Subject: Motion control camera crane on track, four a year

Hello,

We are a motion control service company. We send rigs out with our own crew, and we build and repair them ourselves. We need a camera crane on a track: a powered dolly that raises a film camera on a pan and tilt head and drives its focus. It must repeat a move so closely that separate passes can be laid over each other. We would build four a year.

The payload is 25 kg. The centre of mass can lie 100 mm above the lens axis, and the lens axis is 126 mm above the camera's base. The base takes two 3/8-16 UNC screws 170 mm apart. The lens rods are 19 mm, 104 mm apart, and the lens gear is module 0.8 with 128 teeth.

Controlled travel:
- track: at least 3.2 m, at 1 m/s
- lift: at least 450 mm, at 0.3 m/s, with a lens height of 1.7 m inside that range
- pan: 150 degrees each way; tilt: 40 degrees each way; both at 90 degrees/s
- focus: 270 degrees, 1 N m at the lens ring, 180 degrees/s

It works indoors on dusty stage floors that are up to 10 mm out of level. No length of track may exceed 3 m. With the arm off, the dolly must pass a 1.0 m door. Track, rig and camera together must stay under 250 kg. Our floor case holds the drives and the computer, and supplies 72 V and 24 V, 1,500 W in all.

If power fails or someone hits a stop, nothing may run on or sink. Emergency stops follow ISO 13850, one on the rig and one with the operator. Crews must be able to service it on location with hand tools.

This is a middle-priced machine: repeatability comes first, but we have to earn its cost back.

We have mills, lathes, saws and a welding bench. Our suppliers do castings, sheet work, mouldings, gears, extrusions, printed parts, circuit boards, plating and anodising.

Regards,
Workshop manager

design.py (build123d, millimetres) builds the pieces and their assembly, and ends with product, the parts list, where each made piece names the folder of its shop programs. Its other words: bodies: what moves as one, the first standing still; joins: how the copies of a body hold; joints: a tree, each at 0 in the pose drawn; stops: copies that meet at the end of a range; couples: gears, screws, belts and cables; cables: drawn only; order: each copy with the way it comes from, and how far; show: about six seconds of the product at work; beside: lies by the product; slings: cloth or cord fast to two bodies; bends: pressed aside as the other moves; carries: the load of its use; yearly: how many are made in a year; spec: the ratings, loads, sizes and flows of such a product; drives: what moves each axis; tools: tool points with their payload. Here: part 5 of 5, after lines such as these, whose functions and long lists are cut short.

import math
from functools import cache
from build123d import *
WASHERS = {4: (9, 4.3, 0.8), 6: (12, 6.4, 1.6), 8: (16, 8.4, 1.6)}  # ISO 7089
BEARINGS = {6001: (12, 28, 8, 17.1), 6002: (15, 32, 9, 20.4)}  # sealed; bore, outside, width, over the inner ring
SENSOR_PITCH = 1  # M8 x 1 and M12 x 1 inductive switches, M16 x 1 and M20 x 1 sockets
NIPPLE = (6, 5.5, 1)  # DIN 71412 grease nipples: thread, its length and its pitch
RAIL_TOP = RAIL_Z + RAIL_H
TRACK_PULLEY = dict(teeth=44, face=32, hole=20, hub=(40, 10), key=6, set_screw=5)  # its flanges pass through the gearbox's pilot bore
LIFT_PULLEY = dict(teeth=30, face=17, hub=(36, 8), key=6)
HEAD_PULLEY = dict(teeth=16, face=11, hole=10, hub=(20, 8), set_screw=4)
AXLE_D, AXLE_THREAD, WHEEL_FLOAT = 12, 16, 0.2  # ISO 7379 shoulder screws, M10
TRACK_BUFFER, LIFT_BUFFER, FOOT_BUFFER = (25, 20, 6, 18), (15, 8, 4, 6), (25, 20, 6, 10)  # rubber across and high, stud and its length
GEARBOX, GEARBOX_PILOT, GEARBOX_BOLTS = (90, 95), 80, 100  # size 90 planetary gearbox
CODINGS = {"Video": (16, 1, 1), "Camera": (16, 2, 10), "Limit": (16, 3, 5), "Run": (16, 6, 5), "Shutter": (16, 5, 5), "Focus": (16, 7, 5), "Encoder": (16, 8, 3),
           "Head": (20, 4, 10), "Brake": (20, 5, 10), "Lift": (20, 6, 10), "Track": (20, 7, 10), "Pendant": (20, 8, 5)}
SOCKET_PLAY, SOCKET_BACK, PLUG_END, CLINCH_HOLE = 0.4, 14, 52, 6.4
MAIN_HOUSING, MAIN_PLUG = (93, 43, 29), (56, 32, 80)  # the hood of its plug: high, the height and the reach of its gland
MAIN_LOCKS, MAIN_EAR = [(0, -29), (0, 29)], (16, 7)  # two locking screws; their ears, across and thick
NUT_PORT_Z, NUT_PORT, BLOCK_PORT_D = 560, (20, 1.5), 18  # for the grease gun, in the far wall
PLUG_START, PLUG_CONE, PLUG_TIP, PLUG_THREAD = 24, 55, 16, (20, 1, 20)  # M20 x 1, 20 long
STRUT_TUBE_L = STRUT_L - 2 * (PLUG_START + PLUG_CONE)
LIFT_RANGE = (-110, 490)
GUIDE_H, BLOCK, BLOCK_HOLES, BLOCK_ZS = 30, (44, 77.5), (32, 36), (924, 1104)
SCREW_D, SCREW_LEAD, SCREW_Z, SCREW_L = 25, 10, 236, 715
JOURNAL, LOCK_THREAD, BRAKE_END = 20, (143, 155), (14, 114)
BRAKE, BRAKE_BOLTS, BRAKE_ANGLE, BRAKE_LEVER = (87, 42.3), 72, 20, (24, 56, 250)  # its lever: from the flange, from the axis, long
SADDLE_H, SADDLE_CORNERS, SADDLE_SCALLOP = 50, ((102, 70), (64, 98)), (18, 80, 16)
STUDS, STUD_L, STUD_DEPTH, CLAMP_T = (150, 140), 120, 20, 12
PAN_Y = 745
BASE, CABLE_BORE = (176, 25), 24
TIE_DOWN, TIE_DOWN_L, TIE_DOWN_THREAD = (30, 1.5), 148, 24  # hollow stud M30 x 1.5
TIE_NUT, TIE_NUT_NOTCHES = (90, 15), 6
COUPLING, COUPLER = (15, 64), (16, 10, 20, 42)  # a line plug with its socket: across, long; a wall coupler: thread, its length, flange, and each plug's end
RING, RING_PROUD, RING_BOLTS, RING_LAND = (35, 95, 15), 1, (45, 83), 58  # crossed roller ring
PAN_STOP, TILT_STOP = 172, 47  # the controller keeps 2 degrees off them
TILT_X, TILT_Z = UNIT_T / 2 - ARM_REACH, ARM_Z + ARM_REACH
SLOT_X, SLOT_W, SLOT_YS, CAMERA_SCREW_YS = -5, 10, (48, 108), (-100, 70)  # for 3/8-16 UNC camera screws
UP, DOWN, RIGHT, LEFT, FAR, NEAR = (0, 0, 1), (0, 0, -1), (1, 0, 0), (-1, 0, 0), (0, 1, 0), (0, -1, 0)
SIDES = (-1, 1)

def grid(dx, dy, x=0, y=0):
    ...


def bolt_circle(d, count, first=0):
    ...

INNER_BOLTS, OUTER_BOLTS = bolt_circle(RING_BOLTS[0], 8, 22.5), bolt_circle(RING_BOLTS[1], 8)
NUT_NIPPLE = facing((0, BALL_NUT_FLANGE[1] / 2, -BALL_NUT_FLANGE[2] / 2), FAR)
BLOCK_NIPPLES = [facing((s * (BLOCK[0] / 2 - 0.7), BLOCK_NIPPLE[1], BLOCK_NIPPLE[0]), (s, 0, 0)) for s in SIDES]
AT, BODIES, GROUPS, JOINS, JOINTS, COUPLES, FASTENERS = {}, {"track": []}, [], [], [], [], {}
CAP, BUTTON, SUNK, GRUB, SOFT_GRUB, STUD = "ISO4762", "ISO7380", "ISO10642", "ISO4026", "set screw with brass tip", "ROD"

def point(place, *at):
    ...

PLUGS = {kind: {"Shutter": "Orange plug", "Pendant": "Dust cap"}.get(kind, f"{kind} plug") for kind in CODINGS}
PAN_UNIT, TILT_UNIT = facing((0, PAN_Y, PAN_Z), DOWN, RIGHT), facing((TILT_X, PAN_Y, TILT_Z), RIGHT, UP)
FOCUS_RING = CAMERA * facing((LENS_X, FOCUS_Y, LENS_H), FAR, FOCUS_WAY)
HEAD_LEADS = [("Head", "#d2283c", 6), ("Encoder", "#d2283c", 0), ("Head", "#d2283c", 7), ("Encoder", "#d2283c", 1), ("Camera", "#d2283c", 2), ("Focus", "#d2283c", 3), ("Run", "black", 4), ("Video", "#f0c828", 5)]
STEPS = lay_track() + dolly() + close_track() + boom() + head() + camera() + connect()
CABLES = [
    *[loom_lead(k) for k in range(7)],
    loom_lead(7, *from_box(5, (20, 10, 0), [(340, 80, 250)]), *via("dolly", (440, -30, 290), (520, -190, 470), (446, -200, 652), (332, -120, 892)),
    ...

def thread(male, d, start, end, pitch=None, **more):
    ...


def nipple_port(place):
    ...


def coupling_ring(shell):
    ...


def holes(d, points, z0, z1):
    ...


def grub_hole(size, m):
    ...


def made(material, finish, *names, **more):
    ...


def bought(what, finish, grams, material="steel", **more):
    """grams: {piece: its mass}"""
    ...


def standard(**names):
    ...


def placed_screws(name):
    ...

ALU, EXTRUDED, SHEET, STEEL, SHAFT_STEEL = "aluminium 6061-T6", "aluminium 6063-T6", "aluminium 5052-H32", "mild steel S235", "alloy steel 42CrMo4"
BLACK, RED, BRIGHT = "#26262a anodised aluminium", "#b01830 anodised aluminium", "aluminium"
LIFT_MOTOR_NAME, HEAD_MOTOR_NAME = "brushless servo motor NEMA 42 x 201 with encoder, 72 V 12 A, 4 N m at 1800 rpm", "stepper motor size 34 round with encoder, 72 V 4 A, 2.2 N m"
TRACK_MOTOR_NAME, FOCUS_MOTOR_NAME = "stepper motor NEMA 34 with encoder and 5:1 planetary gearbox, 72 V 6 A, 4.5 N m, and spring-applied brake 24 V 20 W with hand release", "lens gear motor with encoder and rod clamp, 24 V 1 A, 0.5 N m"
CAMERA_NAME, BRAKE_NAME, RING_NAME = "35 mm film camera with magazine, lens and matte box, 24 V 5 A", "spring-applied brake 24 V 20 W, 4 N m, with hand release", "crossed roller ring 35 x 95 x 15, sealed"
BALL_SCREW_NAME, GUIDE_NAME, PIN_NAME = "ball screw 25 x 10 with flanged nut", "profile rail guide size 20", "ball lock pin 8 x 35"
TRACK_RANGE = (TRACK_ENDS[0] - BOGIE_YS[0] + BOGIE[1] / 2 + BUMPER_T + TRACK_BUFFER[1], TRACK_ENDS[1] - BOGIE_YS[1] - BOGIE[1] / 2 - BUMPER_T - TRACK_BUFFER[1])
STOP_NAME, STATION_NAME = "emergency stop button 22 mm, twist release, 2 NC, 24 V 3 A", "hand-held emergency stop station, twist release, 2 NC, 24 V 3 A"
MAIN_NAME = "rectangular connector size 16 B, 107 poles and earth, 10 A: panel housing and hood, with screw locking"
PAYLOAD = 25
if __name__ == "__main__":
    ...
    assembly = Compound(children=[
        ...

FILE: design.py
        *placed_screws("Set screw M5x8"),  # Set screw M5x8
        *placed_screws("Set screw M6x12"),  # Set screw M6x12
        *placed_screws("Brass-tip screw M6x8"),  # Brass-tip screw M6x8
        *placed_screws("Brass-tip screw M8x16"),  # Brass-tip screw M8x16
        *placed_screws("Cap screw M3x20"),  # Cap screw M3x20
        *placed_screws("Cap screw M4x16"),  # Cap screw M4x16
        *placed_screws("Cap screw M4x20"),  # Cap screw M4x20
        *placed_screws("Cap screw M4x25"),  # Cap screw M4x25
        *placed_screws("Cap screw M4x35"),  # Cap screw M4x35
        *placed_screws("Cap screw M4x50"),  # Cap screw M4x50
        *placed_screws("Cap screw M5x10"),  # Cap screw M5x10
        *placed_screws("Cap screw M5x16"),  # Cap screw M5x16
        *placed_screws("Cap screw M5x20"),  # Cap screw M5x20
        *placed_screws("Cap screw M6x16"),  # Cap screw M6x16
        *placed_screws("Cap screw M6x20"),  # Cap screw M6x20
        *placed_screws("Cap screw M6x25"),  # Cap screw M6x25
        *placed_screws("Cap screw M6x30"),  # Cap screw M6x30
        *placed_screws("Cap screw M8x16"),  # Cap screw M8x16

        *placed_screws("Cap screw M8x25"),  # Cap screw M8x25
        *placed_screws("Cap screw M8x30"),  # Cap screw M8x30
        *placed_screws("Cap screw M8x35"),  # Cap screw M8x35
        *placed_screws("Cap screw M8x40"),  # Cap screw M8x40
        *placed_screws("Cap screw M8x45"),  # Cap screw M8x45
        *placed_screws("Cap screw M8x60"),  # Cap screw M8x60
        *placed_screws("Cap screw M10x25"),  # Cap screw M10x25
        *placed_screws("Cap screw M10x40"),  # Cap screw M10x40
        *placed_screws("Button screw M4x10"),  # Button screw M4x10
        *placed_screws("Button screw M4x12"),  # Button screw M4x12
        *placed_screws("Button screw M4x45"),  # Button screw M4x45
        *placed_screws("Button screw M5x10"),  # Button screw M5x10
        *placed_screws("Button screw M5x12"),  # Button screw M5x12
        *placed_screws("Button screw M6x16"),  # Button screw M6x16
        *placed_screws("Clamp stud M10x120"),  # Clamp stud M10x120
    ])

product = {
    "name": "Motion control camera crane",
    "yearly": 4,
    "pieces": {
        **made(EXTRUDED, BRIGHT, "Rail", "Column"),
        **made(ALU, BRIGHT, "Tie", "Fishplate", "Deck", "Deck beam", "Bumper plate", "Switch plate", "Limit cam", "Drive plate", "Drive post", "Column foot", "Bearing housing", "Nut bracket", "Limit flag", "Guide plate", "Arm key", "Worm cartridge"),
        **made(ALU, BLACK, "Bogie", "Collar", "Strut foot", "Hand wheel", "Clamp plate", "Mount plate", "Gear housing", "Side plate", "Gear lid", "Wheel hub", "Belt case",
               "Arm leg", "Arm slant", "Arm flange", "Output disc", "Inner arm", "Platform", "Focus pinion"),
        **made(ALU, BLACK, "Boom", "Drop post", "Head beam", inside=BRIGHT),
        **made(ALU, RED, "End plate", "Belt anchor", "Belt jaw"),
        **made(ALU, BLACK, "Saddle", threads=holes(10, grid(*STUDS), SADDLE_H, SADDLE_H - STUD_DEPTH - 2)),
        **made(ALU, RED, "Strut tube", threads=[thread(False, PLUG_THREAD[0], (0, 0, z), (0, 0, z + s * (PLUG_THREAD[2] + 3)), PLUG_THREAD[1]) for s, z in ((1, 0), (-1, STRUT_TUBE_L))]),
        **made(ALU, RED, "Strut plug", "Left-hand plug", threads=[thread(True, PLUG_THREAD[0], (0, 0, -PLUG_THREAD[2]), (0, 0, -3), PLUG_THREAD[1])]),
        **made(ALU, RED, "Tie-down nut", threads=[thread(False, TIE_DOWN[0], (0, 0, 0), (0, 0, TIE_NUT[1]), TIE_DOWN[1])]),
        **made(ALU, BLACK, "Head base", threads=[thread(False, TIE_DOWN[0], (0, 0, 0), (0, 0, BASE[1] + 5), TIE_DOWN[1])]),
        **made(SHEET, BRIGHT, "Box side", "Box back", "Box hood", "Corner plate", "Bellows frame", "Bellows seat", "Belt hatch", "Cable tray", "Bulkhead"),
        **made(SHEET, BLACK, "Motor cover", "Pulley cover"),
        **made(STEEL, "blackened steel", "Stage tube", "Stage flange"),
        **made("stainless steel 303", "stainless steel", "Wheel spacer", "Wheel sleeve", "Eccentric bush", "Keeper spacer", "Keeper", "Screw spacer"),
        **made("stainless steel 304", "stainless steel", "Guide shim"),
        **made("stainless steel 303", "stainless steel", "Tie-down stud", threads=[thread(True, TIE_DOWN[0], (0, 0, s * TIE_DOWN_L / 2), (0, 0, s * (TIE_DOWN_L / 2 - TIE_DOWN_THREAD)), TIE_DOWN[1]) for s in SIDES]),
        **made(SHAFT_STEEL, "steel", "Worm", "Seal sleeve"),
        **made("phosphor bronze", "bronze", "Worm wheel"),
        **made("acetal (POM)", "black plastic", "Wheel", "Roller tyre", "Steady"),
        **made("pine", "pine", "Wedge"),
        **made("FR4", "green plastic", "Junction board"),
        **{name: {"bought": f"{kind} M{m}x{length}", "finish": "zinc steel" if kind == CAP else "stainless steel"} for name, (kind, m, length) in FASTENERS.items() if kind != SOFT_GRUB},
        **{name: {"bought": f"{kind} M{m} x {length}", "finish": "stainless steel", "grams": round(m * m * length / 200, 1), "threads": [thread(True, m, (0, 0, 0), (0, 0, -length))]}
           for name, (kind, m, length) in FASTENERS.items() if kind == SOFT_GRUB},
        **standard(Rail_dowel="ISO2338 6x24", Base_dowel="ISO2338 8x20", Stop_dowel="ISO2338 8x20", Stud_nut="ISO4032 M10", Eye_nut="ISO7040 M8", Buffer_nut="ISO7040 M6", Clip_nut="ISO7040 M6", Jam_nut="ISO4035 M8"),
        **standard(Nut_M4="ISO4032 M4", Nut_M5="ISO4032 M5", Clinch_nut="CLINCH M5", Switch_nut_M12="ISO4035 M12x1", Switch_nut_M8="ISO4035 M8x1"),
        **{f"Washer M{m}": {"bought": f"ISO7089 M{m}"} for m in WASHERS},
        **bought("shim ring DIN 988 22 x 32 x 0.5", "steel", {"Worm shim": 1.7}),
        **bought("nylon spacer 7 x 3.2 x 10", "white plastic", {"Board spacer": 0.35}, "PA6"),
        **{f"Bearing {size} {ring}": {"bought": f"BEARING {size}"} for size in BEARINGS for ring in ("outer", "inner")},
        **bought("shoulder screw ISO 7379 12 x 60", "blackened steel", {"Wheel axle": 76}, threads=[thread(True, 10, (0, 0, -60), (0, 0, -60 - AXLE_THREAD))]),
        **bought("shoulder screw ISO 7379 12 x 35", "blackened steel", {"Idler axle": 54}, threads=[thread(True, 10, (0, 0, -35), (0, 0, -35 - AXLE_THREAD))]),
        **{f"Key {w}x{long}": {"bought": f"parallel key DIN 6885 A {w} x {w} x {long}", "finish": "steel", "grams": round(w * w * long / 135)} for w, long in ((6, 36), (6, 25), (5, 16))},
        **bought("taper roller bearing 30204", "steel", {"Taper cup": 40, "Taper cone": 80}),
        **bought("self-locking slotted nut GUK M20 x 1", "zinc steel", {"Lock nut": 30}, threads=[thread(False, JOURNAL, (0, 0, 0), (0, 0, 9.6), 1)]),
        **bought(RING_NAME, "steel", {"Outer ring": 371}),
        **bought(RING_NAME, "steel", {"Inner ring": 249}, threads=holes(4, INNER_BOLTS, 0, RING[2])),
        **bought("shaft seal 30 x 37 x 4", "black rubber", {"Shaft seal": 3}, "rubber NBR"),
        **bought("shaft seal 30 x 52 x 7", "black rubber", {"Screw seal": 14}, "rubber NBR"),
        **bought("polyurethane bush 12 x 5.5 for an 8 pin, 90 Shore A", "#d8a020 plastic", {"Stop sleeve": 0.4}, "TPU"),
        **{name: {"bought": f"grease nipple DIN 71412 {form} M6 x 1", "finish": "zinc steel", "grams": g, "threads": [thread(True, NIPPLE[0], (0, 0, 0), (0, 0, -NIPPLE[1]), NIPPLE[2])]}
           for name, form, g in (("Grease nipple", "A", 3), ("Angled nipple", "C", 9))},
        **bought("blanking plug M20 x 1.5", "grey plastic", {"Port plug": 3}, "PA6", threads=[thread(True, NUT_PORT[0], (0, 0, 0), (0, 0, -6), NUT_PORT[1])]),
        **bought("timing belt HTD 5M x 25, open, steel cords", "black rubber", {"Track belt": 620}, "rubber", flexible=True),
        **bought("timing belt HTD 475-5M-15", "black rubber", {"Lift belt": 28}, "rubber", flexible=True),
        **bought("timing belt HTD 290-5M-9", "black rubber", {"Head belt": 10}, "rubber", flexible=True),
        **bought("timing pulley HTD 5M, 44 teeth, bore 20", BRIGHT, {"Track pulley": 330}, "aluminium", threads=grub_hole(TRACK_PULLEY, 5)),
        **bought("timing pulley HTD 5M, 30 teeth, bore 20", BRIGHT, {"Screw pulley": 90}, "aluminium"),
        **bought("timing pulley HTD 5M, 30 teeth, bore 19, one flange", BRIGHT, {"Motor pulley": 86}, "aluminium", threads=grub_hole(LIFT_PULLEY, 5)),
        **bought("timing pulley HTD 5M, 16 teeth, bore 10", BRIGHT, {"Head pulley": 22}, "aluminium", threads=grub_hole(HEAD_PULLEY, 4)),
        **bought("timing pulley HTD 5M, 16 teeth, bore 10, one flange", BRIGHT, {"Head motor pulley": 20}, "aluminium", threads=grub_hole(HEAD_PULLEY, 4)),
        **{name: {"bought": f"rubber buffer {d} x {high} M{m}", "finish": "black rubber", "material": "rubber", "grams": g, "threads": [thread(True, m, (0, 0, 0), (0, 0, -long))]}
           for name, (d, high, m, long), g in (("Track buffer", TRACK_BUFFER, 20), ("Lift buffer", LIFT_BUFFER, 6), ("Foot buffer", FOOT_BUFFER, 18))},
        **{f"Switch M{d}": {"bought": f"inductive switch M{d} x 1, range {reach} on all metals, 24 V, PNP normally closed", "finish": "chrome", "grams": g, "threads": [thread(True, d, (0, 0, 0), (0, 0, long), SENSOR_PITCH)]}
           for d, long, reach, g in ((12, 50, 4, 25), (8, 30, 2, 10))},
        **bought(TRACK_MOTOR_NAME, "black paint", {"Track motor": 6200}, threads=holes(6, bolt_circle(GEARBOX_BOLTS, 4, 45), 0, 14)),
        **bought(TRACK_MOTOR_NAME, "steel", {"Track motor shaft": 220}),
        **bought(LIFT_MOTOR_NAME, "#a01828 paint", {"Lift motor": 10500}),
        **bought(LIFT_MOTOR_NAME, BRIGHT, {"Lift motor cap": 500, "Lift rotor": 600}),
        **bought(HEAD_MOTOR_NAME, "#8c2018 paint", {"Head motor": 2100}),
        **bought(HEAD_MOTOR_NAME, "black plastic", {"Head motor plug": 40}),
        **bought(HEAD_MOTOR_NAME, "steel", {"Head rotor": 72}),
        **bought(FOCUS_MOTOR_NAME, "black paint", {"Focus motor": 230, "Focus shaft": 10}),
        **bought(BALL_SCREW_NAME, "steel", {"Ball screw": 2900}, threads=[thread(True, JOURNAL, (0, 0, LOCK_THREAD[0] - SCREW_Z), (0, 0, LOCK_THREAD[1] - SCREW_Z), 1),
                                                                         *holes(8, [(0, 0)], SCREW_L + BEARINGS[6002][2] - 0.3, SCREW_L + BEARINGS[6002][2] - 16.3)]),
        **bought(BALL_SCREW_NAME, "steel", {"Ball nut": 572}, threads=[nipple_port(NUT_NIPPLE)]),
        **bought(BRAKE_NAME, "blackened steel", {"Brake": 1020}, threads=[thread(False, 8, (0, BRAKE_LEVER[1], BRAKE_LEVER[0]), (0, BRAKE_LEVER[1] - 10, BRAKE_LEVER[0]))]),
        **bought(BRAKE_NAME, "blackened steel", {"Brake disc": 80}),
        **bought("gear lever 10 x 250, M8, with grip", "blackened steel", {"Brake lever": 165}, threads=[thread(True, 8, (0, 0, 0), (0, 0, -8))]),
        **bought(GUIDE_NAME, "steel", {"Guide rail": 1910}),
        **bought(GUIDE_NAME, "steel", {"Guide block": 300}, threads=[*holes(5, grid(*BLOCK_HOLES), GUIDE_H, GUIDE_H - 6), *map(nipple_port, BLOCK_NIPPLES)]),
        **bought("folded bellows 206 square, 33 pleats 17 deep, 170 to 865 long", "#161616 plastic", {"Bellows": 450}, "fabric", flexible=True),
        **bought("rod end M8, male", "zinc steel", {"Rod end": 22}, threads=[thread(True, 8, (0, 0, -42), (0, 0, -17))]),
        **bought("rod end M8, male", "steel", {"Rod end ball": 10}),
        **bought("rod end M8, male, left-hand", "zinc steel", {"Left-hand rod end": 22}, threads=[thread(True, 8, (0, 0, -42), (0, 0, -17), hand="left")]),
        **bought("rod end M8, male, left-hand", "steel", {"Left-hand rod end ball": 10}),
        **bought("thin nut ISO 4035 M8, left-hand", "zinc steel", {"Left-hand jam nut": 3}, threads=[thread(False, 8, (0, 0, 0), (0, 0, 4), hand="left")]),
        **bought(PIN_NAME, "stainless steel", {"Lock pin": 18}),
        **bought(PIN_NAME, "black plastic", {"Lock pin handle": 8}),
        **bought(PIN_NAME, "#2850a0 plastic", {"Lock pin button": 1}),
        **bought("star knob 50 with M10 bush", "black plastic", {"Clamp knob": 40}, "PA6", threads=holes(10, [(0, 0)], 0, 18)),
        **{f"{kind} socket": {"bought": f"circular panel socket M{shell} x 1, keyed, {poles}-pole, {amps} A", "finish": "chrome", "grams": shell,
                              "threads": [thread(True, shell, (0, 0, a), (0, 0, b), SENSOR_PITCH) for a, b in ((0, -SOCKET_BACK), (3, 12))]} for kind, (shell, poles, amps) in CODINGS.items()},
        **{PLUGS[kind]: {"bought": f"circular plug M{shell} x 1, keyed, {poles}-pole, {amps} A", "finish": "#f07820 plastic" if kind == "Shutter" else "black plastic", "grams": shell + 6, "threads": coupling_ring(shell)}
           for kind, (shell, poles, amps) in CODINGS.items() if kind != "Pendant"},
        **{f"{kind} coupling": {"bought": f"wall coupler M16 x 1 with two line plugs M12, keyed, {CODINGS[kind][1]}-pole, {CODINGS[kind][2]} A", "finish": "black plastic", "grams": 35,
                                "threads": [thread(True, COUPLER[0], (0, 0, 0), (0, 0, -COUPLER[1]), SENSOR_PITCH)]} for kind, *_ in HEAD_LEADS},
        **bought("line plug and socket M12, keyed, 5-pole, 5 A", "black plastic", {"Shutter coupling": 25}, "PA6"),
        **bought("line plug and socket 18 mm, keyed, 4-pole, 10 A", "black plastic", {"Arm coupling": 40}, "PA6"),
        **{f"Socket nut M{shell}": {"bought": f"thin nut M{shell} x 1", "finish": "chrome", "grams": 3, "threads": [thread(False, shell, (0, 0, 0), (0, 0, 3), SENSOR_PITCH)]} for shell in (16, 20)},
        **bought(MAIN_NAME, "grey paint", {"Main socket": 260}, "aluminium", threads=holes(6, MAIN_LOCKS, MAIN_HOUSING[2], MAIN_HOUSING[2] - 2 * MAIN_EAR[1])),
        **bought(MAIN_NAME, "grey paint", {"Main plug": 300}, "aluminium"),
        **bought("rectangular plug size 16 B, 107 poles and earth, 10 A, in a hood with two entries", "grey paint", {"Floor case plug": 300}, "aluminium"),
        **bought("rubber-lined clip DIN 3016, 22 x 15", "zinc steel", {"Cable clip": 18}),
        **bought(STATION_NAME, "yellow plastic", {"Stop station": 150}, "PC"),
        **bought(STATION_NAME, "red plastic", {"Station button": 30}, "PA6"),
        **bought("dust cap M20 x 1", "black plastic", {"Dust cap": 2}, "PA6", threads=coupling_ring(20)),
        **bought("flanged nylon bush 20 x 24 x 17", "black plastic", {"Cable bush": 3}, "PA6"),
        **bought(STOP_NAME, "red plastic", {"Stop button": 56}, "PA6", threads=[thread(True, 22, (0, 0, 0), (0, 0, -13), 1.5)]),
        **bought(STOP_NAME, "grey plastic", {"Stop button nut": 2}, "PA6", threads=[thread(False, 22, (0, 0, 0), (0, 0, 6), 1.5)]),
        **bought("camera screw 3/8-16 UNC", "stainless steel", {"Camera screw": 25}, threads=[thread(True, 9.525, (0, 0, 0), (0, 0, -22), 1.5875)]),
        **bought(CAMERA_NAME, "#34363a paint", {"Camera body": 8500}, prop=True),
        **bought(CAMERA_NAME, "#34363a paint", {"Bridge plate": 1200}, "aluminium", threads=[thread(False, 9.525, (SLOT_X, y, 0), (SLOT_X, y, 12), 1.5875) for y in CAMERA_SCREW_YS]),
        **bought(CAMERA_NAME, "#45474c paint", {"Magazine": 6500}, prop=True),
        **bought(CAMERA_NAME, "black paint", {"Matte box": 1500, "Accessory arm": 300}, prop=True),
        **bought(CAMERA_NAME, "black paint", {"Focus ring": 120}, "aluminium"),
    },
    "bodies": BODIES,
    "joins": JOINS,
    "joints": [
        {"name": "track", "type": "slide", "on": "track", "moves": "dolly", "at": [0, 0, RAIL_TOP], "axis": FAR, "range": TRACK_RANGE},
        {"name": "lift", "type": "slide", "on": "dolly", "moves": "lift", "at": [0, 0, sum(BLOCK_ZS) / 2], "axis": UP, "range": LIFT_RANGE},
        {"name": "pan", "type": "hinge", "on": "lift", "moves": "outer arm", "at": point(PAN_UNIT, 0, 0, 0), "axis": UP, "range": [-PAN_STOP, PAN_STOP]},
        {"name": "tilt", "type": "hinge", "on": "outer arm", "moves": "cradle", "at": point(TILT_UNIT, 0, 0, 0), "axis": RIGHT, "range": [-TILT_STOP, TILT_STOP]},
        {"name": "focus", "type": "hinge", "on": "cradle", "moves": "focus ring", "at": point(FOCUS_RING, 0, 0, 0), "axis": FAR, "range": [-150, 150]},
        *JOINTS],
    "stops": [{"joint": "track", "at": TRACK_RANGE[0], "between": ["Track buffer-1", "End plate-1"]}, {"joint": "track", "at": TRACK_RANGE[1], "between": ["Track buffer-2", "End plate-2"]},
              {"joint": "lift", "at": LIFT_RANGE[0], "between": ["Nut bracket-1", "Foot buffer-1"]}, {"joint": "lift", "at": LIFT_RANGE[1], "between": ["Nut bracket-1", "Lift buffer-1"]},
              *[{"joint": "pan", "at": s * PAN_STOP, "between": ["Stop sleeve-1", "Head base-1"]} for s in SIDES],
              *[{"joint": "tilt", "at": s * TILT_STOP, "between": ["Stop sleeve-2", "Output disc-1"]} for s in SIDES]],
    "couples": COUPLES,
    "slings": [["Bellows-1", "dolly", "lift"]],
    "bends": [["Track belt-1", other] for other in ("Track pulley-1", "Wheel-9", "Wheel-10")],
    "drives": [
        {"joint": "track", "by": ["Track motor-1", "Track motor shaft-1"], "rated": 200, "peak": 400, "speed": 1000, "brake": True},
        {"joint": "lift", "by": ["Lift motor-1", "Lift rotor-1"], "rated": 1100, "peak": 1700, "speed": 300, "brake": True},
        {"joint": "pan", "by": ["Head motor-1", "Head rotor-1"], "rated": 40, "peak": 70, "speed": 90},
        {"joint": "tilt", "by": ["Head motor-2", "Head rotor-2"], "rated": 40, "peak": 70, "speed": 90},
        {"joint": "focus", "by": ["Focus motor-1", "Focus shaft-1"], "rated": 1, "peak": 1.5, "speed": 180}],
    "tools": [{"on": "Platform-1", "at": [0, PAN_Y, TILT_Z], "payload_kg": PAYLOAD}],
    "carries": [{"on": ["Platform-1"], "newtons": 10 * PAYLOAD}],
    "beside": ["Floor case plug-1", "Stop station-1", "Station button-1"],
    # The floor case (drives, supplies, safety relay, computer) is left out; the umbilical ends at its plug.
    # 72 V from the floor case's four fused drives, rated 26 A in all and held to 18 A together by the controller, each through a power cable and an encoder cable of its own:
    #   track 6 A, and lift 12 A on two poles a phase, on the dolly; pan and tilt 4 A each in the red loom, through the pan axis.
    # 24 V, 8 A from the floor case:
    #   focus drive 1 A and camera 5 A in the red loom, through the pan and tilt axes;
    #   junction board 1.8 A behind its 3.15 A fuse: four limit switches, and the lift's and the track's brake, 0.85 A each.
    # The brakes are fed through the stop button and two force-guided relays in series. The safety relay drives each coil on its live side, and reads both back before every start.
    # The pan and tilt home switches share their motors' encoder cables; the track's brake shares its motor's cable, and the screw's pulse switch the lift brake's.
    # A limit switch, or screw pulses that differ from the lift motor's encoder (a broken belt), cuts the drives and closes both brakes.
    # The stop button on the dolly and the hand-held one at the operator's place are in series: they trip the safety relay, which closes the brakes and cuts the 72 V.
    # Earth goes from the main socket to the deck, and from there to a stud nut on the saddle, by lugs on toothed washers, which are left off
    # Black: shutter pulse from the orange plug, camera run, and the saddle's earth bond. Yellow: video. All that reaches the camera passes through the pan and tilt axes.
    "cables": CABLES,
    "order": GROUPS + STEPS,
    "show": [{"move": {"track": 900, "lift": 250, "tilt": -15}, "seconds": 2},
             {"move": {"track": 2100, "lift": 440, "pan": 60, "tilt": -30, "focus": 120}, "seconds": 2},
             {"move": {"track": 1000, "lift": -40, "pan": -50, "tilt": 20, "focus": -90}, "seconds": 2.5},
             {"move": {"track": 0, "lift": 0, "pan": 0, "tilt": 0, "focus": 0}, "seconds": 1.5}],
    "spec": {"grams": 230000, "volts": 72, "watts": 1500},
}
